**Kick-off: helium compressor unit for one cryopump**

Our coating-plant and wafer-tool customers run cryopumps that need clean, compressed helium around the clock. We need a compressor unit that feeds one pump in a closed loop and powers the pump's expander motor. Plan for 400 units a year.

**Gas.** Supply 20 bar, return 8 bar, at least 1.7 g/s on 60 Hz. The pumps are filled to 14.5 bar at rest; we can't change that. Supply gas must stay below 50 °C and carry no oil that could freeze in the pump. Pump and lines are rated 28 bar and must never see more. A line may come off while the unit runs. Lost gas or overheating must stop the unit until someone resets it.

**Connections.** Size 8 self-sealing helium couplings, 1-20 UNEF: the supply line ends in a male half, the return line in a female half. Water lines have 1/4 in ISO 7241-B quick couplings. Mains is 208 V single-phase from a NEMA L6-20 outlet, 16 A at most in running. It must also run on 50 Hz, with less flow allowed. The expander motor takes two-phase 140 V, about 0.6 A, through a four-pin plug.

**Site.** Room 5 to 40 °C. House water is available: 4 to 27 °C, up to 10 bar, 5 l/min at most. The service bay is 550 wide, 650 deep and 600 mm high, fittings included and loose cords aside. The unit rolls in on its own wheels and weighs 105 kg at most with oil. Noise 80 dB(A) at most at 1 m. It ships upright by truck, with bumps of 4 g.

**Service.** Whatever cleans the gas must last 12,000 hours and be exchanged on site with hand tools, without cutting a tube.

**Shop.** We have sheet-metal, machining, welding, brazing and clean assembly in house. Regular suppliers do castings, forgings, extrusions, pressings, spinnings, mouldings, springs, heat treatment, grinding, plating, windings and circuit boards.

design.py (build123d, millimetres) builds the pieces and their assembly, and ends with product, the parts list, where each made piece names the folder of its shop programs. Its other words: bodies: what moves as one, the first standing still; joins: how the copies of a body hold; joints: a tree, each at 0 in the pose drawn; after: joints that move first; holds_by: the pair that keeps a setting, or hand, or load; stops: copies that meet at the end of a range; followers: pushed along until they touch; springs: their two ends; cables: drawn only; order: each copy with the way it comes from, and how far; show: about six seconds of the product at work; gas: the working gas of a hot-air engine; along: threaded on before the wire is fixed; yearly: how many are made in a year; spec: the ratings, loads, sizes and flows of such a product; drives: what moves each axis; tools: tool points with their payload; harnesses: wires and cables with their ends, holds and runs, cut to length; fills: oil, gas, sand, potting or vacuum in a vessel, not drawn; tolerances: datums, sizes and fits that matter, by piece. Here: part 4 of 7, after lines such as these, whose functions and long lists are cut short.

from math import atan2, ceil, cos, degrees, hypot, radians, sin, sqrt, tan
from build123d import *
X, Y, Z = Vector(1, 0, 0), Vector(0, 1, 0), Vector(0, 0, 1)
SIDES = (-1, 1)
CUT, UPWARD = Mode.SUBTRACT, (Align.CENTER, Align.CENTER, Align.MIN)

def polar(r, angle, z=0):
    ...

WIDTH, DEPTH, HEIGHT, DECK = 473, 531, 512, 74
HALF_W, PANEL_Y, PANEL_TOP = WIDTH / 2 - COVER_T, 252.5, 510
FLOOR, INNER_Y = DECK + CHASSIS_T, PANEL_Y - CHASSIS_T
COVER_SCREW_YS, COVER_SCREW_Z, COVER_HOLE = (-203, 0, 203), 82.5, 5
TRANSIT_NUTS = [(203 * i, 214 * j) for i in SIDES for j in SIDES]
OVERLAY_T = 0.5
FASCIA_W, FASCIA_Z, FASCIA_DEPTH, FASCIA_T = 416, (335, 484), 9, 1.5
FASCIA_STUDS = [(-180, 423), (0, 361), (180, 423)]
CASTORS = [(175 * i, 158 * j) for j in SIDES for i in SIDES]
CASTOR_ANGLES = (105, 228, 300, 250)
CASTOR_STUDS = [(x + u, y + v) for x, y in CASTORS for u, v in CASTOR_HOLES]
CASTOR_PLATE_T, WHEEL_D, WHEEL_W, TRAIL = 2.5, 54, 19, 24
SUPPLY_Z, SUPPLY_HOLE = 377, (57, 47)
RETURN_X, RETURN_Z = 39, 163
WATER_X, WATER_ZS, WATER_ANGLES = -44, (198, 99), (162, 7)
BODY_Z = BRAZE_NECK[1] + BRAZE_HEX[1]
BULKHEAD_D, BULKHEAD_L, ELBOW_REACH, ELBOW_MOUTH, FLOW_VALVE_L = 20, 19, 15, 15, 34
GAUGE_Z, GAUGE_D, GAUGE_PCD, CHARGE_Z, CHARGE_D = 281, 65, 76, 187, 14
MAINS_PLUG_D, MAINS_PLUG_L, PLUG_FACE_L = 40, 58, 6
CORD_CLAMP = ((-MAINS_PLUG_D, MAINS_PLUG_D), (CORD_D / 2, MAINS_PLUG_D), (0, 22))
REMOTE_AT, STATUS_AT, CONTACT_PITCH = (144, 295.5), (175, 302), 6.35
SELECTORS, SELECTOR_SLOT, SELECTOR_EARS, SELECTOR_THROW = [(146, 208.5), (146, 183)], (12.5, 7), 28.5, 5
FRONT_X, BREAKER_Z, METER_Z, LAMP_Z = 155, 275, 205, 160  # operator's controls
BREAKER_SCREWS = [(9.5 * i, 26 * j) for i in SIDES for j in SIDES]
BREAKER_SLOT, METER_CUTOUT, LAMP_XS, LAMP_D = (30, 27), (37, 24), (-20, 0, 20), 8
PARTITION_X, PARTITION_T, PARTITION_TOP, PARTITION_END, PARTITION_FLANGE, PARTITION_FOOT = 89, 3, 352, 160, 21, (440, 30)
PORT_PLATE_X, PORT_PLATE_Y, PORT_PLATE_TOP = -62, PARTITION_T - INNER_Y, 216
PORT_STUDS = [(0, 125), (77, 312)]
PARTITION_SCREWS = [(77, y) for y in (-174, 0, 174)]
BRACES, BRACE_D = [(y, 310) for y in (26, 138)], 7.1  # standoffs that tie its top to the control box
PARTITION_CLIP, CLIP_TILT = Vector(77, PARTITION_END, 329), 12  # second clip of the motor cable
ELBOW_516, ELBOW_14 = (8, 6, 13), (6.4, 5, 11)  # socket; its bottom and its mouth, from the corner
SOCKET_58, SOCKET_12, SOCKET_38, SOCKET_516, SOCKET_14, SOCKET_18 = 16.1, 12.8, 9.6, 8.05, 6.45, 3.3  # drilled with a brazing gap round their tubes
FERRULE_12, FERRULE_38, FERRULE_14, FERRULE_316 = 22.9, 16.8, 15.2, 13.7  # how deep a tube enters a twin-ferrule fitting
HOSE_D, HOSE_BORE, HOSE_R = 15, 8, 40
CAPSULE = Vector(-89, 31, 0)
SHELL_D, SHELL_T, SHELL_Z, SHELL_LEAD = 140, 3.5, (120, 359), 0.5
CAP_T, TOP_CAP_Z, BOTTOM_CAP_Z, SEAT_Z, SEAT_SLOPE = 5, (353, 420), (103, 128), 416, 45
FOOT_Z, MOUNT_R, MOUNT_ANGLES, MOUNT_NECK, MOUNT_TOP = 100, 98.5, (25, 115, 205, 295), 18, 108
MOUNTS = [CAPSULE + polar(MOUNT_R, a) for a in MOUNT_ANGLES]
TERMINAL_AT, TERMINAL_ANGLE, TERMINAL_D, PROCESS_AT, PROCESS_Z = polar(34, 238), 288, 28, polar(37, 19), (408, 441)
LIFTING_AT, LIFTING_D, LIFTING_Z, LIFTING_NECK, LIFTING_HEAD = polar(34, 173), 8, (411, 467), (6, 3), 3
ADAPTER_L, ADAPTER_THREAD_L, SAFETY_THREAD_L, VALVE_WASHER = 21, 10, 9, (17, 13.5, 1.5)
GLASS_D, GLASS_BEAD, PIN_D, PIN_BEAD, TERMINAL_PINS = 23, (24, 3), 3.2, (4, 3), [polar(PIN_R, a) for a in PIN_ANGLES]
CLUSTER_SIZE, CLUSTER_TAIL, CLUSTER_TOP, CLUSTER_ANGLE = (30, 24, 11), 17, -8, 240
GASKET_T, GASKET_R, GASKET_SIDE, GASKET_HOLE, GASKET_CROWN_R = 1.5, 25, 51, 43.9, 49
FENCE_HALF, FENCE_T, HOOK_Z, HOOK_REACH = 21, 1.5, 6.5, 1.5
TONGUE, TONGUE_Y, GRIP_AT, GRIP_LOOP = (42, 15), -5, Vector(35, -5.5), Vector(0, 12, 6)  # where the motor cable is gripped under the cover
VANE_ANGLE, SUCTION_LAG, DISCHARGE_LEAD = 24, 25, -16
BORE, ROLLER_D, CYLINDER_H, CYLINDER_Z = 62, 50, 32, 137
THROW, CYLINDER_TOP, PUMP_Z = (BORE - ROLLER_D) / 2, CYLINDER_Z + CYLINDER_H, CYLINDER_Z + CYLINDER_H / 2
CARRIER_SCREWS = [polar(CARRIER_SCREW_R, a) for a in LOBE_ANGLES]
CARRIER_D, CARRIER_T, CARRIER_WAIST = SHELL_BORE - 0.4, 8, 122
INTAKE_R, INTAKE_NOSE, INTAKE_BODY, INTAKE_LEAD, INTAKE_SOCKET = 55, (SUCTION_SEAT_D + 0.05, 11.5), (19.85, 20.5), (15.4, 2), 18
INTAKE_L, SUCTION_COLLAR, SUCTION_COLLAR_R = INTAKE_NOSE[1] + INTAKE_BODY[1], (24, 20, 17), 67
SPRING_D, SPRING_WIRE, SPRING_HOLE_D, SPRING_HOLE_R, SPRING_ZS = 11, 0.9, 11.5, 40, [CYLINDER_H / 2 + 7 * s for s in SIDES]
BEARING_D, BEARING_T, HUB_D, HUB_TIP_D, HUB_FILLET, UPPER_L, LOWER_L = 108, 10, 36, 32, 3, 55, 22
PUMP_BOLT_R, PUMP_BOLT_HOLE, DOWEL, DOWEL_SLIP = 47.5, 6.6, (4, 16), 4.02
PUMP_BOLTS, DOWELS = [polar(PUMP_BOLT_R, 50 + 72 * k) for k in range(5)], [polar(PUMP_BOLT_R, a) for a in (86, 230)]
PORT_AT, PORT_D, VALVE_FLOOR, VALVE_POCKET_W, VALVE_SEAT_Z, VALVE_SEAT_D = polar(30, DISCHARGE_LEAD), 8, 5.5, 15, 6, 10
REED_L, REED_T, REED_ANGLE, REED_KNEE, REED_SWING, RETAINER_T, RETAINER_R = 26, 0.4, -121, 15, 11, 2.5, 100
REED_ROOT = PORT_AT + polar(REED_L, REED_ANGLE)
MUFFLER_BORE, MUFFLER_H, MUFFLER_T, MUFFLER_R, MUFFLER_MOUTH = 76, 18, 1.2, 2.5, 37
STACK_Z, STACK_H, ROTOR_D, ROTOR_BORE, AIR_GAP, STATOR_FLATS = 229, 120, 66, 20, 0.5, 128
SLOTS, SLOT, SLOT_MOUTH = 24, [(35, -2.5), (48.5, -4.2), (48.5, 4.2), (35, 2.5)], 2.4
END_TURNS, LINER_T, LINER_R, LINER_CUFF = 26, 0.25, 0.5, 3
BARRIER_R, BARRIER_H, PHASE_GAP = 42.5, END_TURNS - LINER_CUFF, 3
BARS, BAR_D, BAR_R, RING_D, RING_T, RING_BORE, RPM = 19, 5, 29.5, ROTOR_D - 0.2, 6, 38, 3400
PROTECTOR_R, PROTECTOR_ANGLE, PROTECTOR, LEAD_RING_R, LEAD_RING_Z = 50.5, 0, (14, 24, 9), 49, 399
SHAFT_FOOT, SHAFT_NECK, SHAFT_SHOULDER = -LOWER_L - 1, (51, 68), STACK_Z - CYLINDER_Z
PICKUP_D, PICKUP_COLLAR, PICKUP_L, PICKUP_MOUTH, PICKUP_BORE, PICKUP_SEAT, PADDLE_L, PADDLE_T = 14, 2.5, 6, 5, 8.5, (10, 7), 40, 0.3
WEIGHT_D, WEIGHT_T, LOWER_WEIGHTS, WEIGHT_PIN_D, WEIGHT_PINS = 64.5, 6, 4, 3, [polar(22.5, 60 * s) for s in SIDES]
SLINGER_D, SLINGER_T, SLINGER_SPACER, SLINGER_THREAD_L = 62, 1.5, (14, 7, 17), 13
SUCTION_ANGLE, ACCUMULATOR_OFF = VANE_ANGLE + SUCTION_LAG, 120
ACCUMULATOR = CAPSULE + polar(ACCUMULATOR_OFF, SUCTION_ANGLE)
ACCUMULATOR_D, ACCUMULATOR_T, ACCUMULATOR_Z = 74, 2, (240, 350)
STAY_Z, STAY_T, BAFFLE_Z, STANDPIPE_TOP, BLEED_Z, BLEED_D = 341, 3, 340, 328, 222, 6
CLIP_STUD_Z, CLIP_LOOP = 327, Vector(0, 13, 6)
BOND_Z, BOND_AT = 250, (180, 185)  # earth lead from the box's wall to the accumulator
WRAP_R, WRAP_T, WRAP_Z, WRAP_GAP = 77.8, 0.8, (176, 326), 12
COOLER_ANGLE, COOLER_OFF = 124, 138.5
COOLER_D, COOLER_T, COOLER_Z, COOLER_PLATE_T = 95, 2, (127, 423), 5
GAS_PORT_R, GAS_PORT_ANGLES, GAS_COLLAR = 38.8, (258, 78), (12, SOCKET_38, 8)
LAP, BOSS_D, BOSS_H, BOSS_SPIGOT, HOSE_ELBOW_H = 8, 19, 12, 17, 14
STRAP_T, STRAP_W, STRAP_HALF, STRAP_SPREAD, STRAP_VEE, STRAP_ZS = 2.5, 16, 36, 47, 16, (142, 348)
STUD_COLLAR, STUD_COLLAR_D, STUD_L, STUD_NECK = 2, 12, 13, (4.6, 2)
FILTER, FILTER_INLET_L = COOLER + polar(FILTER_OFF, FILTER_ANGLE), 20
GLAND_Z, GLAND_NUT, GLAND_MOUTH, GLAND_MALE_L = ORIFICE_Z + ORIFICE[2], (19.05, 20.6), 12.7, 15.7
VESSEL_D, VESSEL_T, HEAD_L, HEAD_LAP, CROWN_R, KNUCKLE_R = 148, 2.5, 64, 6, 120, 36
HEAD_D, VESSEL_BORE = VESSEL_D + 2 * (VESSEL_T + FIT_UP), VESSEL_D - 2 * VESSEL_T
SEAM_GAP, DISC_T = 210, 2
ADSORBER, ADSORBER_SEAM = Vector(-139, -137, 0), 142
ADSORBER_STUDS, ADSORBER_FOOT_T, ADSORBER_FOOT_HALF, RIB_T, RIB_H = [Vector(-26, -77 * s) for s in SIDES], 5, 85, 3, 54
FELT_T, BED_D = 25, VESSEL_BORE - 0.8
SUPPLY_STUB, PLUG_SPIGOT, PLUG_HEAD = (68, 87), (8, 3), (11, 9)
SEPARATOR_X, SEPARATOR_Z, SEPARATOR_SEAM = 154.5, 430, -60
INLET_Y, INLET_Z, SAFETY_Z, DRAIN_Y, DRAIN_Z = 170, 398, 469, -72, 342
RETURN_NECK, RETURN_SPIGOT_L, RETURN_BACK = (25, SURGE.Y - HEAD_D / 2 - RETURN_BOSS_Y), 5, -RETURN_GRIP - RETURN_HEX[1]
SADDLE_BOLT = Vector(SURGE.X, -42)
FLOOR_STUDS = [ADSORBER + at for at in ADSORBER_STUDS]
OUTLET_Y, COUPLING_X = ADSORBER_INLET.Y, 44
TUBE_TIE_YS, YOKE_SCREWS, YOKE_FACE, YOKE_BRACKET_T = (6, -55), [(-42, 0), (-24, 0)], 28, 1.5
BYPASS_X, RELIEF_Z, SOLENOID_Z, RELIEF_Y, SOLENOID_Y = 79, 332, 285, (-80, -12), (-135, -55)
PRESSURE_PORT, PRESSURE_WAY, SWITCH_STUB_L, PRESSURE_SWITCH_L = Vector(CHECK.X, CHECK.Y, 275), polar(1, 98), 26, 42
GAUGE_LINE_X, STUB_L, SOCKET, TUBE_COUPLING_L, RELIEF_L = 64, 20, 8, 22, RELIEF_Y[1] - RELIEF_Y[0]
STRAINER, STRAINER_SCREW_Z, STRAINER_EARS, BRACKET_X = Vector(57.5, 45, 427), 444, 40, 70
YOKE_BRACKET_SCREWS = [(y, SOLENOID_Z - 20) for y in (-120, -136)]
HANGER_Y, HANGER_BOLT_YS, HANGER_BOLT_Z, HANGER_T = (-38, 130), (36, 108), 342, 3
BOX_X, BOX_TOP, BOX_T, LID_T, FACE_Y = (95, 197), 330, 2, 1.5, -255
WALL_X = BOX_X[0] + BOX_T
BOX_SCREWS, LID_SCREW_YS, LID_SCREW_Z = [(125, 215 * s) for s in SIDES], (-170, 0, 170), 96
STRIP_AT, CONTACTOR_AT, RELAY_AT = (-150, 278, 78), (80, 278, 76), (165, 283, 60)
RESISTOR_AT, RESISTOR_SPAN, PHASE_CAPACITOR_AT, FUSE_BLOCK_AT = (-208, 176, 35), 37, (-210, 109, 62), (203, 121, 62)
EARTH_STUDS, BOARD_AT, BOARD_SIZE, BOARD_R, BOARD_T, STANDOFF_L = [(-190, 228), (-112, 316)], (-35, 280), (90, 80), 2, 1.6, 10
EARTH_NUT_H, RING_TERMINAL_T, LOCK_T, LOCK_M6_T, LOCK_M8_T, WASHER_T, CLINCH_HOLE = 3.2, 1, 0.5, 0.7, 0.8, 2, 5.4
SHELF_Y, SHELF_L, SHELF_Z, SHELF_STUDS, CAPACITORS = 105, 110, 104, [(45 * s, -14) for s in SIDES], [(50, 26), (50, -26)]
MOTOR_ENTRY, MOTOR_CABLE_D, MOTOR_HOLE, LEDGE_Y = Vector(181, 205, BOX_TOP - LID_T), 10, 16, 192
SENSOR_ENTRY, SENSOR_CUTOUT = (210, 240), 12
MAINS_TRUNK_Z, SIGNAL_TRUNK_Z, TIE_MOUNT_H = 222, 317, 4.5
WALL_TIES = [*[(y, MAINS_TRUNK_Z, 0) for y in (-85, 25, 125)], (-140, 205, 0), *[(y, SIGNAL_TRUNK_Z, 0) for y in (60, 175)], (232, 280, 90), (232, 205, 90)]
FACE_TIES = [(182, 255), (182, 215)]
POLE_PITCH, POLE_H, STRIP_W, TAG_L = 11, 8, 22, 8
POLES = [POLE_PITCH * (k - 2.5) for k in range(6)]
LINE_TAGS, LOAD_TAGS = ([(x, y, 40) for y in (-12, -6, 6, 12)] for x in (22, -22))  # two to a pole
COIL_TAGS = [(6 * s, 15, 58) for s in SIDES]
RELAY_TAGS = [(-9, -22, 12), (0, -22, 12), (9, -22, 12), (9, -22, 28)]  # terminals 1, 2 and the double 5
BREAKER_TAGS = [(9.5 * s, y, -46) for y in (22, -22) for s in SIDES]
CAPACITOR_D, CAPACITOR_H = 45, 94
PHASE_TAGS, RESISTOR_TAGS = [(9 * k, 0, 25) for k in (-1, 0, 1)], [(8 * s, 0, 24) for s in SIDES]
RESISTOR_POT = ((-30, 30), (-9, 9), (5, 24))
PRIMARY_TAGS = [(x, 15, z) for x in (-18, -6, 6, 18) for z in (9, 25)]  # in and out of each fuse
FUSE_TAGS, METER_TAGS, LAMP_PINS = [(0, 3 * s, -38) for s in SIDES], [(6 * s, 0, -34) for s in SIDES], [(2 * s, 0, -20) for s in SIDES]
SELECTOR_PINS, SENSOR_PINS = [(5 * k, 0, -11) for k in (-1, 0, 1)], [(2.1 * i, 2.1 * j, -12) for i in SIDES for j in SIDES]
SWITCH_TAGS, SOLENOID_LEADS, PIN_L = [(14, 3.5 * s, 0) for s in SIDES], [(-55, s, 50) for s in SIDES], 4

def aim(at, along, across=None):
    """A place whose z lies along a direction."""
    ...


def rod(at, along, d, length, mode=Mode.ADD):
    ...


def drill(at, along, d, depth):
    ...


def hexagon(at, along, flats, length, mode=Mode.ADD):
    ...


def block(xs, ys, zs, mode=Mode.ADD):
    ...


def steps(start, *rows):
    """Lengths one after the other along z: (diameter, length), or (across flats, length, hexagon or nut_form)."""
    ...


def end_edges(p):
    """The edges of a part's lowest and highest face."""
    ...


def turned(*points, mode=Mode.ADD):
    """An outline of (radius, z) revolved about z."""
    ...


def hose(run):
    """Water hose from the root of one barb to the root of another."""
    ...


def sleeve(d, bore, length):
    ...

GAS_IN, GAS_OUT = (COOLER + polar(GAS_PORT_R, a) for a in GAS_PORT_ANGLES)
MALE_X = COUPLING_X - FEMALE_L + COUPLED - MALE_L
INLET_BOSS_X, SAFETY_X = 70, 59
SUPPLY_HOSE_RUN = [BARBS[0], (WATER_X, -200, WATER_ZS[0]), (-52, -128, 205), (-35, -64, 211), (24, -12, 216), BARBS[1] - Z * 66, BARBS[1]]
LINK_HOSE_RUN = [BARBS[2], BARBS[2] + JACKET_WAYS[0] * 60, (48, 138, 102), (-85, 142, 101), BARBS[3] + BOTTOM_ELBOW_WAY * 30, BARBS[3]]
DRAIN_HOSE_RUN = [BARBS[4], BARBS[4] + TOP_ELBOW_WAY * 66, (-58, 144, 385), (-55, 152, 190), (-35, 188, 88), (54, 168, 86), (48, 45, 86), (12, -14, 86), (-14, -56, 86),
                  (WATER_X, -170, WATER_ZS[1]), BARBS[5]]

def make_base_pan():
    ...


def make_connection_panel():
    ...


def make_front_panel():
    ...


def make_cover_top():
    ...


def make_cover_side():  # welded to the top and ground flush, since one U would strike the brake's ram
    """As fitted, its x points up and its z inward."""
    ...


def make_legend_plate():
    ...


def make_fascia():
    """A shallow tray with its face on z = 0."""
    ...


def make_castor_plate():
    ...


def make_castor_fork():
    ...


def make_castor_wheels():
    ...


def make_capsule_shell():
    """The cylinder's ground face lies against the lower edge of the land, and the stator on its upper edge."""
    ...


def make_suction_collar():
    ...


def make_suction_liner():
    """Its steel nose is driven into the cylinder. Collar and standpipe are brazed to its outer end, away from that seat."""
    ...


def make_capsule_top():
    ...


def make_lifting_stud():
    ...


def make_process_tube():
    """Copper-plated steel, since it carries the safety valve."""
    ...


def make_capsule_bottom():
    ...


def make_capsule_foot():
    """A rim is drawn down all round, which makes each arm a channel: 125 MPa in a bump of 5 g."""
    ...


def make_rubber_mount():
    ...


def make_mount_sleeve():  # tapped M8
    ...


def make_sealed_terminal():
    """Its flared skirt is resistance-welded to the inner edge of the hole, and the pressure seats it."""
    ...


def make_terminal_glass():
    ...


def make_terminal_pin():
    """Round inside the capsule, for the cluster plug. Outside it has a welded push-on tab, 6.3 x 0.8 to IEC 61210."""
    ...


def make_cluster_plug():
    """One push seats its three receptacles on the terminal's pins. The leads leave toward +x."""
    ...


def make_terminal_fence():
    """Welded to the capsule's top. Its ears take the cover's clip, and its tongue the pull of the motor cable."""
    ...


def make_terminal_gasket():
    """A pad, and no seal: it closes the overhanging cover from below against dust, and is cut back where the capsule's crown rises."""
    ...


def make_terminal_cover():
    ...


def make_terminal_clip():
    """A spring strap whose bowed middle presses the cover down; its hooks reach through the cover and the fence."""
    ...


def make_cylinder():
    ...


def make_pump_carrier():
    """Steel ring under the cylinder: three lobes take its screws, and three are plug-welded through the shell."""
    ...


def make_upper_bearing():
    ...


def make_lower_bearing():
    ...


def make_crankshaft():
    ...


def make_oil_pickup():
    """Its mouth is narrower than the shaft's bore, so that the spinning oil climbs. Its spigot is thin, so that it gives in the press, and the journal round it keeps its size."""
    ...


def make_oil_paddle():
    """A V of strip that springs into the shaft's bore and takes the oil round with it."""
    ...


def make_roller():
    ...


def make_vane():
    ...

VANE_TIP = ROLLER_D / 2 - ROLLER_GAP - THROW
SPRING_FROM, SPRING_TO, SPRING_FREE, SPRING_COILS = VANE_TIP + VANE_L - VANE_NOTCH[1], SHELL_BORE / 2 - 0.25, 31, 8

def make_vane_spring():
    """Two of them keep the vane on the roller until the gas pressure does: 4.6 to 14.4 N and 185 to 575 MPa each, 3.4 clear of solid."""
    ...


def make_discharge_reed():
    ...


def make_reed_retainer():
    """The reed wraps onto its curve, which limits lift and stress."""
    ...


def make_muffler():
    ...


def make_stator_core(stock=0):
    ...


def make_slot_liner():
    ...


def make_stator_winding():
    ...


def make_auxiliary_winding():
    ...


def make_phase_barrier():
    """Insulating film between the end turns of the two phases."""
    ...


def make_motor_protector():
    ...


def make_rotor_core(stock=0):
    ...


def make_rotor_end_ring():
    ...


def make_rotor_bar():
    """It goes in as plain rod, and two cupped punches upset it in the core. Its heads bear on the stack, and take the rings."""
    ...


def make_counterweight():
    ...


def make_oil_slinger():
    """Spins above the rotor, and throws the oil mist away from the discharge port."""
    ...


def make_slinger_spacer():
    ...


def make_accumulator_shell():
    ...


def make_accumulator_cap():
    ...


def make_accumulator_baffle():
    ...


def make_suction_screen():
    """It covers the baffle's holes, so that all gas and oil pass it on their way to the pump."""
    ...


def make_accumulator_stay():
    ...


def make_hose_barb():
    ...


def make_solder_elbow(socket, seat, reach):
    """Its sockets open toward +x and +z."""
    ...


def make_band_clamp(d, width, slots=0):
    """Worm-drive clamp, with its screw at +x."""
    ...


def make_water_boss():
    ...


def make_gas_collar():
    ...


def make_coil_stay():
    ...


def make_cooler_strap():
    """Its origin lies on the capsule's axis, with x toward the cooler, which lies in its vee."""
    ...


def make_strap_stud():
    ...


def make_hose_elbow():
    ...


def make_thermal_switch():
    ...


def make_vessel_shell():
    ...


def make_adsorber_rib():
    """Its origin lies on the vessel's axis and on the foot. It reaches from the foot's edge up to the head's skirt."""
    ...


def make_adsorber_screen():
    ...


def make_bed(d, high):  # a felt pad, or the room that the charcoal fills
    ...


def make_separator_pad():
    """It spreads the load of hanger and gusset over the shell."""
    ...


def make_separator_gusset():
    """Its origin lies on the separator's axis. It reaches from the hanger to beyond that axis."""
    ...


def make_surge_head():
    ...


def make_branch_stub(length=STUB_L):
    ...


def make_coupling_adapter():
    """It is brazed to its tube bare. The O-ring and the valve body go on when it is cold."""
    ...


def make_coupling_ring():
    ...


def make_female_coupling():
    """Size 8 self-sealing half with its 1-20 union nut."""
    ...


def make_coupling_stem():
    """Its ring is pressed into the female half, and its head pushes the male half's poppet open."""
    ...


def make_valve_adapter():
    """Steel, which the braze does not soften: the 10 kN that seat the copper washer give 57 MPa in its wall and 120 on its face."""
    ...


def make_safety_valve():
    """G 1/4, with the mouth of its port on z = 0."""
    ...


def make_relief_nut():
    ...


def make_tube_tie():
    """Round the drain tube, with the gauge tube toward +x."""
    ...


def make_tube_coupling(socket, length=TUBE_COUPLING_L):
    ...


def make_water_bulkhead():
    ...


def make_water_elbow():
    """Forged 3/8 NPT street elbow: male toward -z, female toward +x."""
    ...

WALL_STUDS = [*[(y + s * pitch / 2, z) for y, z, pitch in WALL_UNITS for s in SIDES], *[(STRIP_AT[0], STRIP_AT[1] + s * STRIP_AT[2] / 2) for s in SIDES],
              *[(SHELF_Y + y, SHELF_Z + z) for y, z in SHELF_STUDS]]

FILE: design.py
# Bought electrical units


def mounting_foot(pitch, width):
    block((-pitch / 2 - 6, pitch / 2 + 6), (-width / 2, width / 2), (0, 2))
    for s in SIDES:
        drill((s * pitch / 2, 0, 0), Z, 4.5, 2)


def tags(roots, wide=6.3, along=Z, across=X, long=TAG_L):
    """Push-on or solder tags, 0.8 thick."""
    with Locations(*[aim(at, along, across) for at in roots]):
        Box(wide, 0.8, long, align=UPWARD)


def solder_pins(roots):
    for at in roots:
        rod(at, -Z, 1.5, PIN_L)


def make_terminal_strip():
    half = POLES[-1] + POLE_PITCH / 2
    with BuildPart() as p:
        mounting_foot(STRIP_AT[2], STRIP_W)
        block((-half, half), (-STRIP_W / 2, STRIP_W / 2), (2, 18))
        with Locations(*[(x, 5.5 * s, 18) for x in POLES for s in SIDES]):
            Hole(2.5, 4)
        for x in POLES:
            drill((x, -STRIP_W / 2, POLE_H), Y, 4, STRIP_W)
    return p.part


def make_start_relay():
    with BuildPart() as p:
        mounting_foot(RELAY_AT[2], 20)
        block((-23, 23), (-22, 22), (2, 36))
        tags(RELAY_TAGS, along=-Y)
    return p.part


def make_contactor():
    with BuildPart() as p:
        mounting_foot(CONTACTOR_AT[2], 50)
        block((-30, 30), (-25, 25), (2, 40))
        block((-12, 12), (-22, 22), (40, 58))
        tags([*LINE_TAGS, *LOAD_TAGS, *COIL_TAGS])
    return p.part


def make_transformer(pitch, core):
    wide, stack = core
    with BuildPart() as p:
        mounting_foot(pitch, stack + 8)
        with BuildSketch(Plane.XZ):
            with Locations((0, 2 + wide * 5 / 12)):
                Rectangle(wide, wide * 5 / 6)
                with GridLocations(wide / 2, 0, 2, 1):
                    Rectangle(wide / 6, wide / 2, mode=CUT)
        extrude(amount=stack / 2, both=True)
    return p.part


def make_transformer_coil(core, terminals):
    """The taped bobbin on the core's middle leg. The two tags nearer to the foot are the primary's."""
    wide, stack = core
    with BuildPart() as p:
        with BuildSketch(Plane.XY.offset(2 + wide / 6)):
            RectangleRounded(wide * 2 / 3 - 1, stack + wide / 3, 6)
            Rectangle(wide / 3, stack, mode=CUT)
        extrude(amount=wide / 2)
        tags(terminals, 4.8, Y)
    return p.part


def make_fuse_block():
    with BuildPart() as p:
        mounting_foot(FUSE_BLOCK_AT[2], 12)
        block((-24, 24), (-15, 15), (0, 32))
        tags(PRIMARY_TAGS, along=Y)
    return p.part


def make_phase_resistor():
    with BuildPart() as p:
        Box(65, 47.5, 2, align=UPWARD)
        Box(65, 24, RESISTOR_POT[2][1], align=UPWARD)
        block(*RESISTOR_POT, CUT)
        with GridLocations(RESISTOR_AT[2], RESISTOR_SPAN, 2, 2):
            Hole(2.25)
    return p.part


def make_resistor_element():
    with BuildPart() as p:
        block(*RESISTOR_POT)
        tags(RESISTOR_TAGS, 4.8)
    return p.part


def make_phase_capacitor():
    with BuildPart() as p:
        mounting_foot(PHASE_CAPACITOR_AT[2], 12)
        block((-25, 25), (-18, 18), (0, 25))
        tags(PHASE_TAGS, 4.8)
    return p.part


def make_motor_capacitor(terminals):
    with BuildPart() as p:
        steps(-10, (8, 10), (CAPACITOR_D, CAPACITOR_H))
        tags(terminals)
    return p.part


def make_cable_clip(loop=CLIP_LOOP, wide=12, t=STRAP_T, stud=6):
    """A P-clip; the cable runs along x."""
    with BuildPart() as p:
        block((-wide / 2, wide / 2), (-stud - 1, loop.Y), (0, t))
        rod(loop - X * wide / 2, X, MOTOR_CABLE_D + 2, wide)
        drill(loop - X * wide / 2, X, MOTOR_CABLE_D, wide)
        Hole(stud / 2 + 0.2)
    return p.part


def make_cable_grip():
    return make_cable_clip(GRIP_LOOP, 9, FENCE_T, 4)


def make_tie_mount():
    """The wires lie along x, and the tie passes under its bridge."""
    with BuildPart() as p:
        block((-9.5, 9.5), (-9.5, 9.5), (0, 1.5))
        block((-4.5, 4.5), (-3, 3), (1.5, TIE_MOUNT_H))
        block((-2.2, 2.2), (-3, 3), (1.5, 3.2), CUT)
    return p.part


def make_sensor_socket():
    """Takes a Mini-Fit 2 x 2 plug."""
    half = SENSOR_CUTOUT / 2
    with BuildPart() as p:
        block((-half, half), (-half, half), (-12, 10))
        block((-half - 2.5, half + 2.5), (-3, 3), (0, 1.5))
        block((-half - 0.5, half + 0.5), (-2, 2), (-6, -BOX_T))
        block((-4.9, 4.9), (-4.9, 4.9), (0.5, 10), CUT)
        solder_pins(SENSOR_PINS)
    return p.part


def make_panel_socket(columns, rows, pins):
    wide, high = columns * CONTACT_PITCH / 2 + 1, rows * CONTACT_PITCH / 2 + 1.5
    with BuildPart() as p:
        block((-wide, wide), (-high, high), (-22, 0))
        block((-wide - 1.5, wide + 1.5), (-high - 2.5, high + 2.5), (0, 1.5))
        block((-2, 2), (-high - 0.5, high + 0.5), (-6, -BOX_T - OVERLAY_T))
        with Locations((0, 0, 1.5)):
            with GridLocations(CONTACT_PITCH, CONTACT_PITCH, columns, rows):
                Hole(2.3, 10)
        solder_pins(pins)
    return p.part


def make_fuse_holder():
    with BuildPart() as p:
        steps(-38, (11, 26), (12, 12), (17, 3), (14, 12))
        block((-0.6, 0.6), (-5, 5), (13.5, 15), CUT)
        tags(FUSE_TAGS, 4.8, -Z)
    return p.part


def make_selector_body():
    with BuildPart() as p:
        block((-SELECTOR_EARS / 2 - 3.5, SELECTOR_EARS / 2 + 3.5), (-6.5, 6.5), (-1, 0))
        block((-10.5, 10.5), (-6.5, 6.5), (-11, 0))
        block((-3 - SELECTOR_THROW / 2, 3 + SELECTOR_THROW / 2), (-2.8, 2.8), (-2, 0), CUT)
        block((-5 - SELECTOR_THROW / 2, 5 + SELECTOR_THROW / 2), (-4.05, 4.05), (-6.05, -1.95), CUT)
        for s in SIDES:
            drill((s * SELECTOR_EARS / 2, 0, 0), -Z, 3.4, 1)
        solder_pins(SELECTOR_PINS)
    return p.part


def make_selector_slider():
    with BuildPart() as p:
        block((-5, 5), (-4, 4), (-6, -2))
        block((-2.75, 2.75), (-2.7, 2.7), (-2, 2))
    return p.part


BREAKER_PIVOT, BREAKER_SWING = -8, 50


def make_breaker_case():
    with BuildPart() as p:
        block((-19, 19), (-32, 32), (-46, 0))
        drill((-13.1, 0, BREAKER_PIVOT), X, 14.2, 26.2)
        for a in (-BREAKER_SWING / 2, 0, BREAKER_SWING / 2):
            with Locations(Location((0, 0, BREAKER_PIVOT), (a, 0, 0))):
                block((-13.1, 13.1), (-2.5, 2.5), (0, 12), CUT)
        for x, y in BREAKER_SCREWS:
            drill((x, y, 0), -Z, 3, 6)
        tags(BREAKER_TAGS, along=-Z)
    return p.part


def make_breaker_handle():
    with BuildPart() as p:
        rod((-13, 0, 0), X, 14, 26)
        block((-13, 13), (-2.5, 2.5), (0, 24))
    return p.part


def make_hour_meter():
    wide, high = METER_CUTOUT[0] / 2, METER_CUTOUT[1] / 2
    with BuildPart() as p:
        block((-wide, wide), (-high, high), (-34, 0))
        block((-wide - 3, wide + 3), (-high - 3, high + 3), (0, 4))
        block((-wide - 0.5, wide + 0.5), (-3, 3), (-6, -BOX_T))
        block((-13, 13), (-3.5, 3.5), (3, 4), CUT)
        tags(METER_TAGS, along=-Z)
    return p.part


def make_lamp():
    with BuildPart() as p:
        steps(-20, (LAMP_D, 16), (LAMP_D + 0.8, 4 - BOX_T), (LAMP_D, BOX_T), (10, 1.5), (5, 3))
        solder_pins(LAMP_PINS)
    return p.part


def make_bushing(hole, cable, wall=BOX_T + OVERLAY_T):
    with BuildPart() as p:
        turned((cable / 2, -9), (hole / 2 - 1, -9), (hole / 2 + 0.5, -wall), (hole / 2, -wall), (hole / 2, 0), (hole / 2 + 1.5, 0), (hole / 2 + 1, 5), (cable / 2, 5))
    return p.part


def plug_shell(clamp_mode):
    """The cord enters at z = 0, under a clamp that lies toward +y."""
    with BuildPart() as p:
        steps(0, (MAINS_PLUG_D, MAINS_PLUG_L))
        fillet(p.edges().sort_by(Axis.Z)[0], 4)
        block(*CORD_CLAMP, clamp_mode)
    return p.part


def make_mains_plug():
    return plug_shell(CUT)


def make_plug_clamp():
    """The heads of its two screws lie in counterbores."""
    shell = plug_shell(Mode.INTERSECT)
    with BuildPart() as p:
        add(shell)
        for s in SIDES:
            seat = Vector(9 * s, 12, CORD_CLAMP[2][1] / 2)
            drill(seat, Y, 7, MAINS_PLUG_D)
            rod(seat, Y, 6, 2.5)
            with Locations(seat + Y * 2.5):
                Box(0.8, 2, 6.5, mode=CUT)
    return p.part


def make_plug_face():
    with BuildPart() as p:
        steps(0, (MAINS_PLUG_D - 2, PLUG_FACE_L))
        fillet(p.edges().sort_by(Axis.Z)[-1], 1.5)
    return p.part


def make_plug_blade():
    """One of the three curved blades of NEMA L6-20P, with its locking step."""
    with BuildPart() as p:
        for zs, sweep in (((0, 12), 32), ((12, 18), 44)):
            with BuildSketch(Plane.XZ):
                with Locations((10.5, zs[0])):
                    Rectangle(1.6, zs[1] - zs[0], align=Align.MIN)
            revolve(axis=Axis.Z, revolution_arc=sweep)
    return p.part


def make_expander_plug():
    with BuildPart() as p:
        steps(0, (9, 14), (15, 8), (22, 14), (20, 4), (22, 12))
        block((-9, 9), (-2.5, 2.5), (1, 7))  # saddle clamp, with two screws
        for s in SIDES:
            rod((6.5 * s, -4, 4), Y, 4, 8)
        drill(Z * 52, -Z, 16, 6)
        with Locations((0, 0, 46)):
            with PolarLocations(4, 4):
                Hole(0.9, 6)
    return p.part


# Standard parts


def make_pan_screw(d, length):
    r, high = {3: (2.8, 2.4), 4: (4, 3.1)}[d]
    with BuildPart() as p:
        turned((0, -length), (d / 2 - 0.4, -length), (d / 2, 0.4 - length), (d / 2, 0), (r, 0), (r, 0.45 * high), (0.6 * r, high), (0, high))
        with Locations((0, 0, high)):
            with PolarLocations(0, 2, 0, 180):
                Box(d, 0.8, high, mode=CUT)
    return p.part


def make_cap_screw(d, length):
    head, key = {4: (7, 3), 5: (8.5, 4), 6: (10, 5)}[d]
    with BuildPart() as p:
        steps(-length, (d, length), (head, d))
        hexagon(Z * d, -Z, key, 0.55 * d, CUT)
    return p.part


def make_bolt(d, length):
    flats, high = {4: (7, 2.8), 6: (10, 4), 8: (13, 5.3)}[d]
    with BuildPart() as p:
        steps(-length, (d, length), (flats, high, hexagon))
    return p.part


def make_stud(d, length):
    with BuildPart() as p:
        steps(0, (d, length))
    return p.part


def make_dowel(d, length):
    with BuildPart() as p:
        steps(0, (d, length))
        chamfer(end_edges(p), d / 10)
    return p.part


def make_weld_stud():
    with BuildPart() as p:
        steps(0, (5.5, 1), (4, 15))
    return p.part


def make_nut(d, flats, high):
    with BuildPart() as p:
        steps(0, (flats, high, hexagon))
        Hole(d / 2)
    return p.part


def make_locking_nut():
    with BuildPart() as p:
        steps(0, (10, 5.2, hexagon), (9.4, 1.8))
        Hole(3)
    return p.part


def make_clinch_nut():
    with BuildPart() as p:
        steps(-0.9, (CLINCH_HOLE, 0.9), (7.9, 2))
        Hole(2)
    return p.part


def make_supply_hose():
    return hose(SUPPLY_HOSE_RUN)


def make_link_hose():
    return hose(LINK_HOSE_RUN)

def make_drain_hose():
    return hose(DRAIN_HOSE_RUN)


# Places
UP_FLOOR = Z * FLOOR
CASTOR_TURNS = [Location((x, y, DECK), (0, 0, a)) for (x, y), a in zip(CASTORS, CASTOR_ANGLES)]
AXLES = [Vector(x, y, WHEEL_D / 2) + polar(TRAIL, a) for (x, y), a in zip(CASTORS, CASTOR_ANGLES)]
PUMP, VANE_WAY, SUCTION_WAY = Location(CAPSULE, (0, 0, VANE_ANGLE)), polar(1, VANE_ANGLE), polar(1, SUCTION_ANGLE)
FLIP = Rot(180, 0, 0)
REED = PUMP * Location(REED_ROOT + Z * (CYLINDER_TOP + VALVE_SEAT_Z), (0, 0, REED_ANGLE + 180))
WINDING_TOP, SLINGER_Z = STACK_Z + STACK_H + END_TURNS, STACK_Z + STACK_H + SLINGER_SPACER[2]
PROTECTOR_AT = CAPSULE + polar(PROTECTOR_R, PROTECTOR_ANGLE, WINDING_TOP)
TERMINAL = Location(CAPSULE + TERMINAL_AT + Z * SEAT_Z, (0, 0, TERMINAL_ANGLE))
GRIP_SEAT = TERMINAL * Pos(GRIP_AT + Z * FENCE_T)
STRAP_STUDS = [aim(CAPSULE + polar(SHELL_D / 2, COOLER_ANGLE + s * STRAP_SPREAD, z), polar(1, COOLER_ANGLE + s * STRAP_SPREAD)) for z in STRAP_ZS for s in SIDES]
CLIP_STUD, BOND_STUD = (aim(ACCUMULATOR + Vector(ACCUMULATOR_D / 2, 0, z), X, Y) for z in (CLIP_STUD_Z, BOND_Z))
CLIP_SEATS = [CLIP_STUD * Pos(0, 0, STUD_COLLAR), aim(PARTITION_CLIP, Y, -X) * Rot(0, 0, -CLIP_TILT)]
BED_Z = ADSORBER_SEAM - HEAD_LAP + 2
BED_H = SEAM_GAP + 2 * HEAD_LAP - 4 - 2 * (DISC_T + FELT_T)
SWITCH_Z, SWITCH_ANGLES = COOLER_Z[1] + GAS_COLLAR[2] + 7, (20, -35)
LEGEND_Y = -PANEL_Y - OVERLAY_T
RETURN_PORT = aim((RETURN_X, LEGEND_Y, RETURN_Z), -Y)
WATER_WAYS = [Vector(cos(radians(a)), 0, sin(radians(a))) for a in WATER_ANGLES]
WATER_ELBOWS = [Vector(WATER_X, LEGEND_Y - BULKHEAD_L - ELBOW_REACH, z) for z in WATER_ZS]
MAINS_PLUG, MAINS_PLUG_WAY = Vector(-72, -68, HEIGHT + MAINS_PLUG_D / 2), polar(1, 5)
LYING_PLUG = aim(MAINS_PLUG, MAINS_PLUG_WAY, Z.cross(MAINS_PLUG_WAY))
EXPANDER_PLUG, EXPANDER_PLUG_WAY = Vector(50, -132, HEIGHT + 11), polar(1, 215)


def along_separator(y, way=Y):
    return aim((SEPARATOR_X, y, SEPARATOR_Z), way, X)


def on_face(at, out=0):
    return aim((at[0], FACE_Y - out, at[1]), -Y, X)


def on_front(x, z):
    return aim((x, INNER_Y, z), Y, -X)


def on_wall(at, out=0):
    return aim((WALL_X + out, at[0], at[1]), X, Y)


def on_shelf(at):
    return Pos(WALL_X + at[0], SHELF_Y + at[1], SHELF_Z)


STRIP, SENSOR_SOCKET = on_wall(STRIP_AT) * Rot(0, 0, 90), on_wall(SENSOR_ENTRY, -BOX_T) * FLIP
BREAKER_CASE, SOLENOID_VALVE = on_front(FRONT_X, BREAKER_Z) * Pos(0, 0, -BOX_T), aim((BYPASS_X, SOLENOID_Y[0], SOLENOID_Z), Y, X)
SWITCHES = [Location(at + Z * SWITCH_Z, (0, 0, a)) for at, a in zip((GAS_IN, GAS_OUT), SWITCH_ANGLES)]
TIE_MOUNTS = [*[on_wall(at) * Rot(0, 0, at[2]) for at in WALL_TIES], *[on_face(at, -BOX_T) * FLIP * Rot(0, 0, 90) for at in FACE_TIES]]
HOOD = TERMINAL * Pos(0, 0, GASKET_T)
ADAPTER, VALVE_BOSS = Pos(CAPSULE + PROCESS_AT + Z * (PROCESS_Z[1] - SOCKET)), aim((SAFETY_X, INLET_Y, SAFETY_Z), X, Z)
VALVE_PORTS = [ADAPTER * Pos(0, 0, ADAPTER_L), VALVE_BOSS * Rot(0, 180, 0)]
FEMALES = [aim(ADSORBER + Vector(0, SOCKET - SUPPLY_STUB[1], SUPPLY_Z), -Y, X) * Rot(0, 0, -15), aim((COUPLING_X, OUTLET_Y, SEPARATOR_Z), -X, Z)]
MALE, GAUGE = aim((MALE_X, OUTLET_Y, SEPARATOR_Z), X), aim((0, PANEL_Y, GAUGE_Z), Y, -X)
BRAZED_HALVES, RETURN_BOSS = [*FEMALES, MALE], RETURN_PORT * Pos(0, 0, RETURN_BACK)
TAILS = [*[place * Pos(0, 0, BODY_Z) for place in BRAZED_HALVES], RETURN_BOSS]
GLAND, CLUSTER = Pos(FILTER + Z * GLAND_Z), TERMINAL * Location(Z * (CLUSTER_TOP - CLUSTER_SIZE[2]), (0, 0, CLUSTER_ANGLE))
SWITCH_STUB = aim(PRESSURE_PORT + PRESSURE_WAY * 5, PRESSURE_WAY, Z)
PRESSURE_SWITCH = SWITCH_STUB * Pos(0, 0, SWITCH_STUB_L - FERRULE_14)
MOUNT_SEATS = [*[Pos(at + Z * (MOUNT_TOP + WASHER_T)) for at in MOUNTS], *[Pos(at + Z * DECK) * FLIP for at in MOUNTS]]
VESSEL_SEATS = [*[aim((PARTITION_X, y, HANGER_BOLT_Z), -X) for y in HANGER_BOLT_YS], Pos(SADDLE_BOLT + Z * (FLOOR + DISC_T))]
ADSORBER_SEATS = [Pos(at + Z * (FLOOR + ADSORBER_FOOT_T)) for at in FLOOR_STUDS]
CASTOR_SEATS = [Pos(x, y, DECK - CASTOR_PLATE_T) * FLIP for x, y in CASTOR_STUDS]
STRAP_SEATS = [place * Pos(0, 0, STUD_COLLAR + STRAP_T) for place in STRAP_STUDS]
BOND_SEAT, SLINGER_SEAT = BOND_STUD * Pos(0, 0, STUD_COLLAR + RING_TERMINAL_T), PUMP * Pos(0, 0, SLINGER_Z + SLINGER_T)
CAPACITOR_SEATS = [on_shelf(at) * Pos(0, 0, -BOX_T) * FLIP for at in CAPACITORS]
LOCKED_SEATS = {  # each of these M4 fasteners has a toothed washer
    "Cover screw": [aim((s * WIDTH / 2, y, COVER_SCREW_Z), X * s) for s in SIDES for y in COVER_SCREW_YS],
    "Fascia nut": [aim((x, INNER_Y, z), -Y) for x, z in FASCIA_STUDS],
    "Strainer screw": [aim((BRACKET_X - 2, STRAINER.Y + s * STRAINER_EARS / 2, STRAINER_SCREW_Z), -X) for s in SIDES],
    "Solenoid screw": [*[SOLENOID_VALVE * Pos(x, y, YOKE_FACE - YOKE_BRACKET_T) * FLIP for x, y in YOKE_SCREWS],
                       *[aim((PARTITION_X - YOKE_BRACKET_T, y, z), -X) for y, z in YOKE_BRACKET_SCREWS]],
    "Partition screw": [Pos(x, y, FLOOR + PARTITION_T) for x, y in PARTITION_SCREWS],
    "Port nut": [aim((x, PORT_PLATE_Y, z), Y) for x, z in PORT_STUDS],
    "Brace screw": [on_wall(at) for at in BRACES],
    "Lid screw": [aim((BOX_X[1], y, LID_SCREW_Z), X) for y in LID_SCREW_YS],
    "Unit nut": [on_wall(at, 2) for at in WALL_STUDS],
    "Reed screw": [REED * Pos(0, 0, REED_T + RETAINER_T)],
    "Grip nut": [GRIP_SEAT * Pos(0, 0, FENCE_T)],
}
ON_LOCK, ON_LOCK_M6, ON_LOCK_M8 = (Pos(0, 0, t) for t in (LOCK_T, LOCK_M6_T, LOCK_M8_T))
CLINCH_SEATS = [*[Pos(x, y, FLOOR + BOX_T) for x, y in BOX_SCREWS], *[aim((BOX_X[1] - LID_T - BOX_T, y, LID_SCREW_Z), -X) for y in LID_SCREW_YS]]
EARTH_POINTS = [*[on_wall(at) for at in EARTH_STUDS], on_wall(BOND_AT, -BOX_T) * FLIP]


if __name__ == "__main__":
    cover_side = make_cover_side()
    castor_plate, castor_fork, castor_wheels, castor_stud = make_castor_plate(), make_castor_fork(), make_castor_wheels(), make_stud(6, 12)
    nut_m3, nut_m4, nut_m6, nut_m8, weld_nut = make_nut(3, 5.5, 2.4), make_nut(4, 7, EARTH_NUT_H), make_nut(6, 10, 5.2), make_nut(8, 13, 6.8), make_nut(8, 14, 6.5)
    screw_m3, screw_m4, short_screw_m4, vessel_nut = make_pan_screw(3, 6), make_pan_screw(4, 8), make_pan_screw(4, 6), make_nut(6, 11, 5)
    pump_screw, mount_bolt, vessel_bolt, mount_washer = make_cap_screw(6, 25), make_bolt(8, 16), make_bolt(6, 16), sleeve(24, 8.4, WASHER_T)
    rubber_mount, mount_sleeve, strap_stud, cooler_strap = make_rubber_mount(), make_mount_sleeve(), make_strap_stud(), make_cooler_strap()
    rotor_bar, rotor_end_ring, counterweight, accumulator_cap = make_rotor_bar(), make_rotor_end_ring(), make_counterweight(), make_accumulator_cap()
    slot_liner, carrier_screw, gas_collar, relief_nut, plug_blade = make_slot_liner(), make_cap_screw(5, 40), make_gas_collar(), make_relief_nut(), make_plug_blade()
    washer_m6, spring_washer, weld_stud, strainer_screw, adsorber_stud = sleeve(11, 6.4, LOCK_M6_T), sleeve(14.8, 8.1, WASHER_T), make_weld_stud(), make_bolt(4, 10), make_stud(6, 18)
    coil_elbow, oil_elbow, oil_coupling = make_solder_elbow(*ELBOW_516), make_solder_elbow(*ELBOW_14), make_tube_coupling(SOCKET_14, 2 * LAP)
    hose_barb, coil_stay, separator_pad, separator_gusset = make_hose_barb(), make_coil_stay(), make_separator_pad(), make_separator_gusset()
    jacket_clamp, hose_clamp = make_band_clamp(2 * (WRAP_R + WRAP_T), 12.7, 60), make_band_clamp(HOSE_D, 8)
    water_boss, hose_elbow, thermal_switch = make_water_boss(), make_hose_elbow(), make_thermal_switch()
    vessel_shell, screen, felt, surge_head = make_vessel_shell(), make_adsorber_screen(), make_bed(VESSEL_BORE, FELT_T), make_surge_head()
    female_coupling, coupling_stem, safety_valve, branch_stub, terminal_pin = make_female_coupling(), make_coupling_stem(), make_safety_valve(), make_branch_stub(), make_terminal_pin()
    bulkhead, bulkhead_nut, water_elbow = make_water_bulkhead(), make_nut(BULKHEAD_D, 26, 6), make_water_elbow()
    selector_body, selector_slider, selector_stud, standoff = make_selector_body(), make_selector_slider(), make_stud(3, 8), sleeve(4.2, 3, STANDOFF_L)
    lamp, tie_mount, tube_tie, earth_stud, washer_m4 = make_lamp(), make_tie_mount(), make_tube_tie(), make_stud(4, 16), sleeve(8, 4.3, LOCK_T)
    port_stud, brace, cable_clip, valve_washer = make_stud(4, 12), sleeve(BRACE_D, 4, BOX_X[0] - PARTITION_X), make_cable_clip(), sleeve(*VALVE_WASHER)
    unit_stud, clinch_nut, locking_nut, washer_m8, vane_spring = make_stud(4, 10), make_clinch_nut(), make_locking_nut(), sleeve(15, 8.4, LOCK_M8_T), make_vane_spring()
    coupling_adapter, coupling_ring, phase_barrier, adsorber_rib = make_coupling_adapter(), make_coupling_ring(), make_phase_barrier(), make_adsorber_rib()
    dowel, long_pin, short_pin = make_dowel(*DOWEL), make_dowel(WEIGHT_PIN_D, RING_T + LOWER_WEIGHTS * WEIGHT_T), make_dowel(WEIGHT_PIN_D, RING_T + WEIGHT_T)

    assembly = Compound(children=[
        Pos(0, 0, DECK) * make_base_pan(),  # Base pan-1
        Pos(0, -PANEL_Y, DECK) * make_connection_panel(),  # Connection panel-1
        Location((0, PANEL_Y, DECK), (0, 0, 180)) * make_front_panel(),  # Front panel-1
        aim((-WIDTH / 2, 0, HEIGHT), -Z, X) * make_cover_top(),  # Cover top-1
        *[aim((s * WIDTH / 2, 0, DECK), X * -s, Z) * cover_side for s in SIDES],  # Cover side
        *[seat * ON_LOCK * screw_m4 for seat in LOCKED_SEATS["Cover screw"]],  # Cover screw
        *[seat * washer_m4 for seats in LOCKED_SEATS.values() for seat in seats],  # Lock washer
        *[seat * clinch_nut for seat in CLINCH_SEATS],  # Clinch nut
        *[aim((x, -PANEL_Y, z), Y) * port_stud for x, z in PORT_STUDS],  # Port stud
        Pos(0, -PANEL_Y, DECK) * make_legend_plate(),  # Legend plate-1
        aim((0, PANEL_Y + FASCIA_DEPTH, sum(FASCIA_Z) / 2), -Y, X) * make_fascia(),  # Fascia-1
        *[aim((x, PANEL_Y + FASCIA_DEPTH - FASCIA_T, z), -Y) * weld_stud for x, z in FASCIA_STUDS],  # Fascia stud
        *[seat * ON_LOCK * nut_m4 for seat in LOCKED_SEATS["Fascia nut"]],  # Fascia nut
        *[Location((x, y, FLOOR), (0, 0, 30)) * weld_nut for x, y in TRANSIT_NUTS],  # Weld nut
        Pos(SADDLE_BOLT + Z * DECK) * FLIP * vessel_nut,  # Vessel nut-1
        *[seat * ON_LOCK_M6 * vessel_bolt for seat in VESSEL_SEATS],  # Vessel bolt
        *[seat * washer_m6 for seat in (*VESSEL_SEATS, *ADSORBER_SEATS)],  # Vessel lock washer
        *[Pos(x, y, FLOOR) * FLIP * castor_stud for x, y in CASTOR_STUDS],  # Castor stud
        *[Pos(x, y, DECK) * castor_plate for x, y in CASTORS],  # Castor plate
        *[turn * castor_fork for turn in CASTOR_TURNS],  # Castor fork
        *[aim(at, polar(1, a + 90)) * castor_wheels for at, a in zip(AXLES, CASTOR_ANGLES)],  # Castor wheels
        *[seat * washer_m6 for seat in CASTOR_SEATS],  # Castor washer
        *[seat * ON_LOCK_M6 * nut_m6 for seat in CASTOR_SEATS],  # Castor nut

        Pos(CAPSULE + Z * SHELL_Z[0]) * make_capsule_shell(),  # Capsule shell-1
        aim(CAPSULE + SUCTION_WAY * SUCTION_COLLAR_R + Z * PUMP_Z, SUCTION_WAY) * make_suction_collar(),  # Suction collar-1
        aim(CAPSULE + SUCTION_WAY * INTAKE_R + Z * PUMP_Z, SUCTION_WAY) * make_suction_liner(),  # Suction liner-1
        Pos(CAPSULE + Z * TOP_CAP_Z[0]) * make_capsule_top(),  # Capsule top-1
        Pos(CAPSULE + Z * BOTTOM_CAP_Z[1]) * FLIP * make_capsule_bottom(),  # Capsule bottom-1
        Pos(CAPSULE + Z * FOOT_Z) * make_capsule_foot(),  # Capsule foot-1
        *[Pos(at + UP_FLOOR) * rubber_mount for at in MOUNTS],  # Rubber mount
        *[Pos(at + UP_FLOOR) * mount_sleeve for at in MOUNTS],  # Mount sleeve
        *[Pos(at + Z * MOUNT_TOP) * mount_washer for at in MOUNTS],  # Mount washer
        *[seat * spring_washer for seat in MOUNT_SEATS],  # Mount lock washer
        *[seat * Pos(0, 0, WASHER_T) * mount_bolt for seat in MOUNT_SEATS],  # Mount bolt
        TERMINAL * make_sealed_terminal(),  # Sealed terminal-1
        TERMINAL * make_terminal_glass(),  # Terminal glass-1
        *[TERMINAL * Pos(at) * terminal_pin for at in TERMINAL_PINS],  # Terminal pin
        TERMINAL * make_terminal_fence(),  # Terminal fence-1
        TERMINAL * Pos(GRIP_AT) * unit_stud,  # Grip stud-1
        GRIP_SEAT * make_cable_grip(),  # Cable grip-1
        LOCKED_SEATS["Grip nut"][0] * ON_LOCK * nut_m4,  # Grip nut-1
        CLUSTER * make_cluster_plug(),  # Cluster plug-1
        TERMINAL * make_terminal_gasket(),  # Terminal gasket-1
        HOOD * make_terminal_cover(),  # Terminal cover-1
        HOOD * make_terminal_clip(),  # Terminal clip-1
        Pos(CAPSULE + LIFTING_AT + Z * LIFTING_Z[0]) * make_lifting_stud(),  # Lifting stud-1
        Pos(CAPSULE + PROCESS_AT + Z * PROCESS_Z[0]) * make_process_tube(),  # Process tube-1
        ADAPTER * make_valve_adapter(),  # Valve adapter-1
        *[port * valve_washer for port in VALVE_PORTS],  # Valve washer
        *[port * safety_valve for port in VALVE_PORTS],  # Safety valve

        PUMP * Pos(0, 0, CYLINDER_Z) * make_cylinder(),  # Cylinder-1
        PUMP * Pos(0, 0, CYLINDER_TOP) * make_upper_bearing(),  # Upper bearing-1
        PUMP * Pos(0, 0, CYLINDER_Z) * FLIP * make_lower_bearing(),  # Lower bearing-1
        *[PUMP * Pos(at + Z * (z - DOWEL[1] / 2)) * dowel for z in (CYLINDER_Z, CYLINDER_TOP) for at in DOWELS],  # Pump dowel
        *[PUMP * Pos(at + Z * (CYLINDER_Z - BEARING_T)) * FLIP * pump_screw for at in PUMP_BOLTS],  # Pump screw
        *[PUMP * Pos(at + Z * (CYLINDER_TOP + BEARING_T + MUFFLER_T)) * pump_screw for at in PUMP_BOLTS],  # Pump screw
        PUMP * Pos(0, 0, CYLINDER_Z - CARRIER_T) * make_pump_carrier(),  # Pump carrier-1
        *[PUMP * Pos(at + Z * CYLINDER_TOP) * carrier_screw for at in CARRIER_SCREWS],  # Carrier screw
        PUMP * Pos(0, 0, CYLINDER_Z) * make_crankshaft(),  # Crankshaft-1
        PUMP * Pos(0, 0, CYLINDER_Z + SHAFT_FOOT) * make_oil_pickup(),  # Oil pickup-1
        PUMP * Pos(0, 0, CYLINDER_Z + SHAFT_FOOT + PICKUP_L) * make_oil_paddle(),  # Oil paddle-1
        PUMP * Pos(-THROW, 0, CYLINDER_Z) * make_roller(),  # Roller-1
        PUMP * Pos(VANE_TIP, 0, CYLINDER_Z) * make_vane(),  # Vane-1
        *[PUMP * aim((SPRING_FROM, 0, CYLINDER_Z + z), X) * vane_spring for z in SPRING_ZS],  # Vane spring
        REED * make_discharge_reed(),  # Discharge reed-1
        REED * Pos(0, 0, REED_T) * make_reed_retainer(),  # Reed retainer-1
        LOCKED_SEATS["Reed screw"][0] * ON_LOCK * make_cap_screw(4, 8),  # Reed screw-1
        PUMP * Pos(0, 0, CYLINDER_TOP + BEARING_T) * make_muffler(),  # Muffler-1
        PUMP * Pos(0, 0, STACK_Z) * make_stator_core(),  # Stator core-1
        *[PUMP * Location(Z * (STACK_Z - LINER_CUFF), (0, 0, 360 * k / SLOTS)) * slot_liner for k in range(SLOTS)],  # Slot liner
        PUMP * Pos(0, 0, STACK_Z) * make_stator_winding(),  # Stator winding-1
        PUMP * Pos(0, 0, STACK_Z) * make_auxiliary_winding(),  # Auxiliary winding-1
        *[PUMP * Pos(0, 0, z) * phase_barrier for z in (STACK_Z - END_TURNS, WINDING_TOP - BARRIER_H)],  # Phase barrier
        Location(PROTECTOR_AT, (0, 0, PROTECTOR_ANGLE)) * make_motor_protector(),  # Motor protector-1
        PUMP * Pos(0, 0, STACK_Z) * make_rotor_core(),  # Rotor core-1
        *[PUMP * Pos(polar(BAR_R, 360 * k / BARS, STACK_Z - RING_T)) * rotor_bar for k in range(BARS)],  # Rotor bar
        *[PUMP * Pos(0, 0, z) * rotor_end_ring for z in (STACK_Z - RING_T, STACK_Z + STACK_H)],  # Rotor end ring
        *[PUMP * Pos(0, 0, STACK_Z - RING_T - WEIGHT_T * (k + 1)) * counterweight for k in range(LOWER_WEIGHTS)],  # Counterweight
        PUMP * Pos(0, 0, STACK_Z + STACK_H + RING_T) * Rot(0, 0, 180) * counterweight,  # Counterweight-5
        *[PUMP * Pos(at + Z * STACK_Z) * FLIP * long_pin for at in WEIGHT_PINS],  # Lower weight pin
        *[PUMP * Pos(Z * (STACK_Z + STACK_H) - at) * short_pin for at in WEIGHT_PINS],  # Upper weight pin
        PUMP * Pos(0, 0, STACK_Z + STACK_H) * make_slinger_spacer(),  # Slinger spacer-1
        PUMP * Pos(0, 0, SLINGER_Z) * make_oil_slinger(),  # Oil slinger-1
        SLINGER_SEAT * washer_m6,  # Slinger washer-1
        SLINGER_SEAT * ON_LOCK_M6 * make_cap_screw(6, 30),  # Slinger screw-1

        Pos(ACCUMULATOR + Z * ACCUMULATOR_Z[0]) * make_accumulator_shell(),  # Accumulator shell-1
        Pos(ACCUMULATOR + Z * ACCUMULATOR_Z[0]) * FLIP * accumulator_cap,  # Accumulator cap-1
        Pos(ACCUMULATOR + Z * ACCUMULATOR_Z[1]) * accumulator_cap,  # Accumulator cap-2
        Pos(ACCUMULATOR + Z * BAFFLE_Z) * make_accumulator_baffle(),  # Accumulator baffle-1
        Pos(ACCUMULATOR + Z * (BAFFLE_Z + DISC_T)) * make_suction_screen(),  # Suction screen-1
        Location(CAPSULE + Z * STAY_Z, (0, 0, SUCTION_ANGLE)) * make_accumulator_stay(),  # Accumulator stay-1
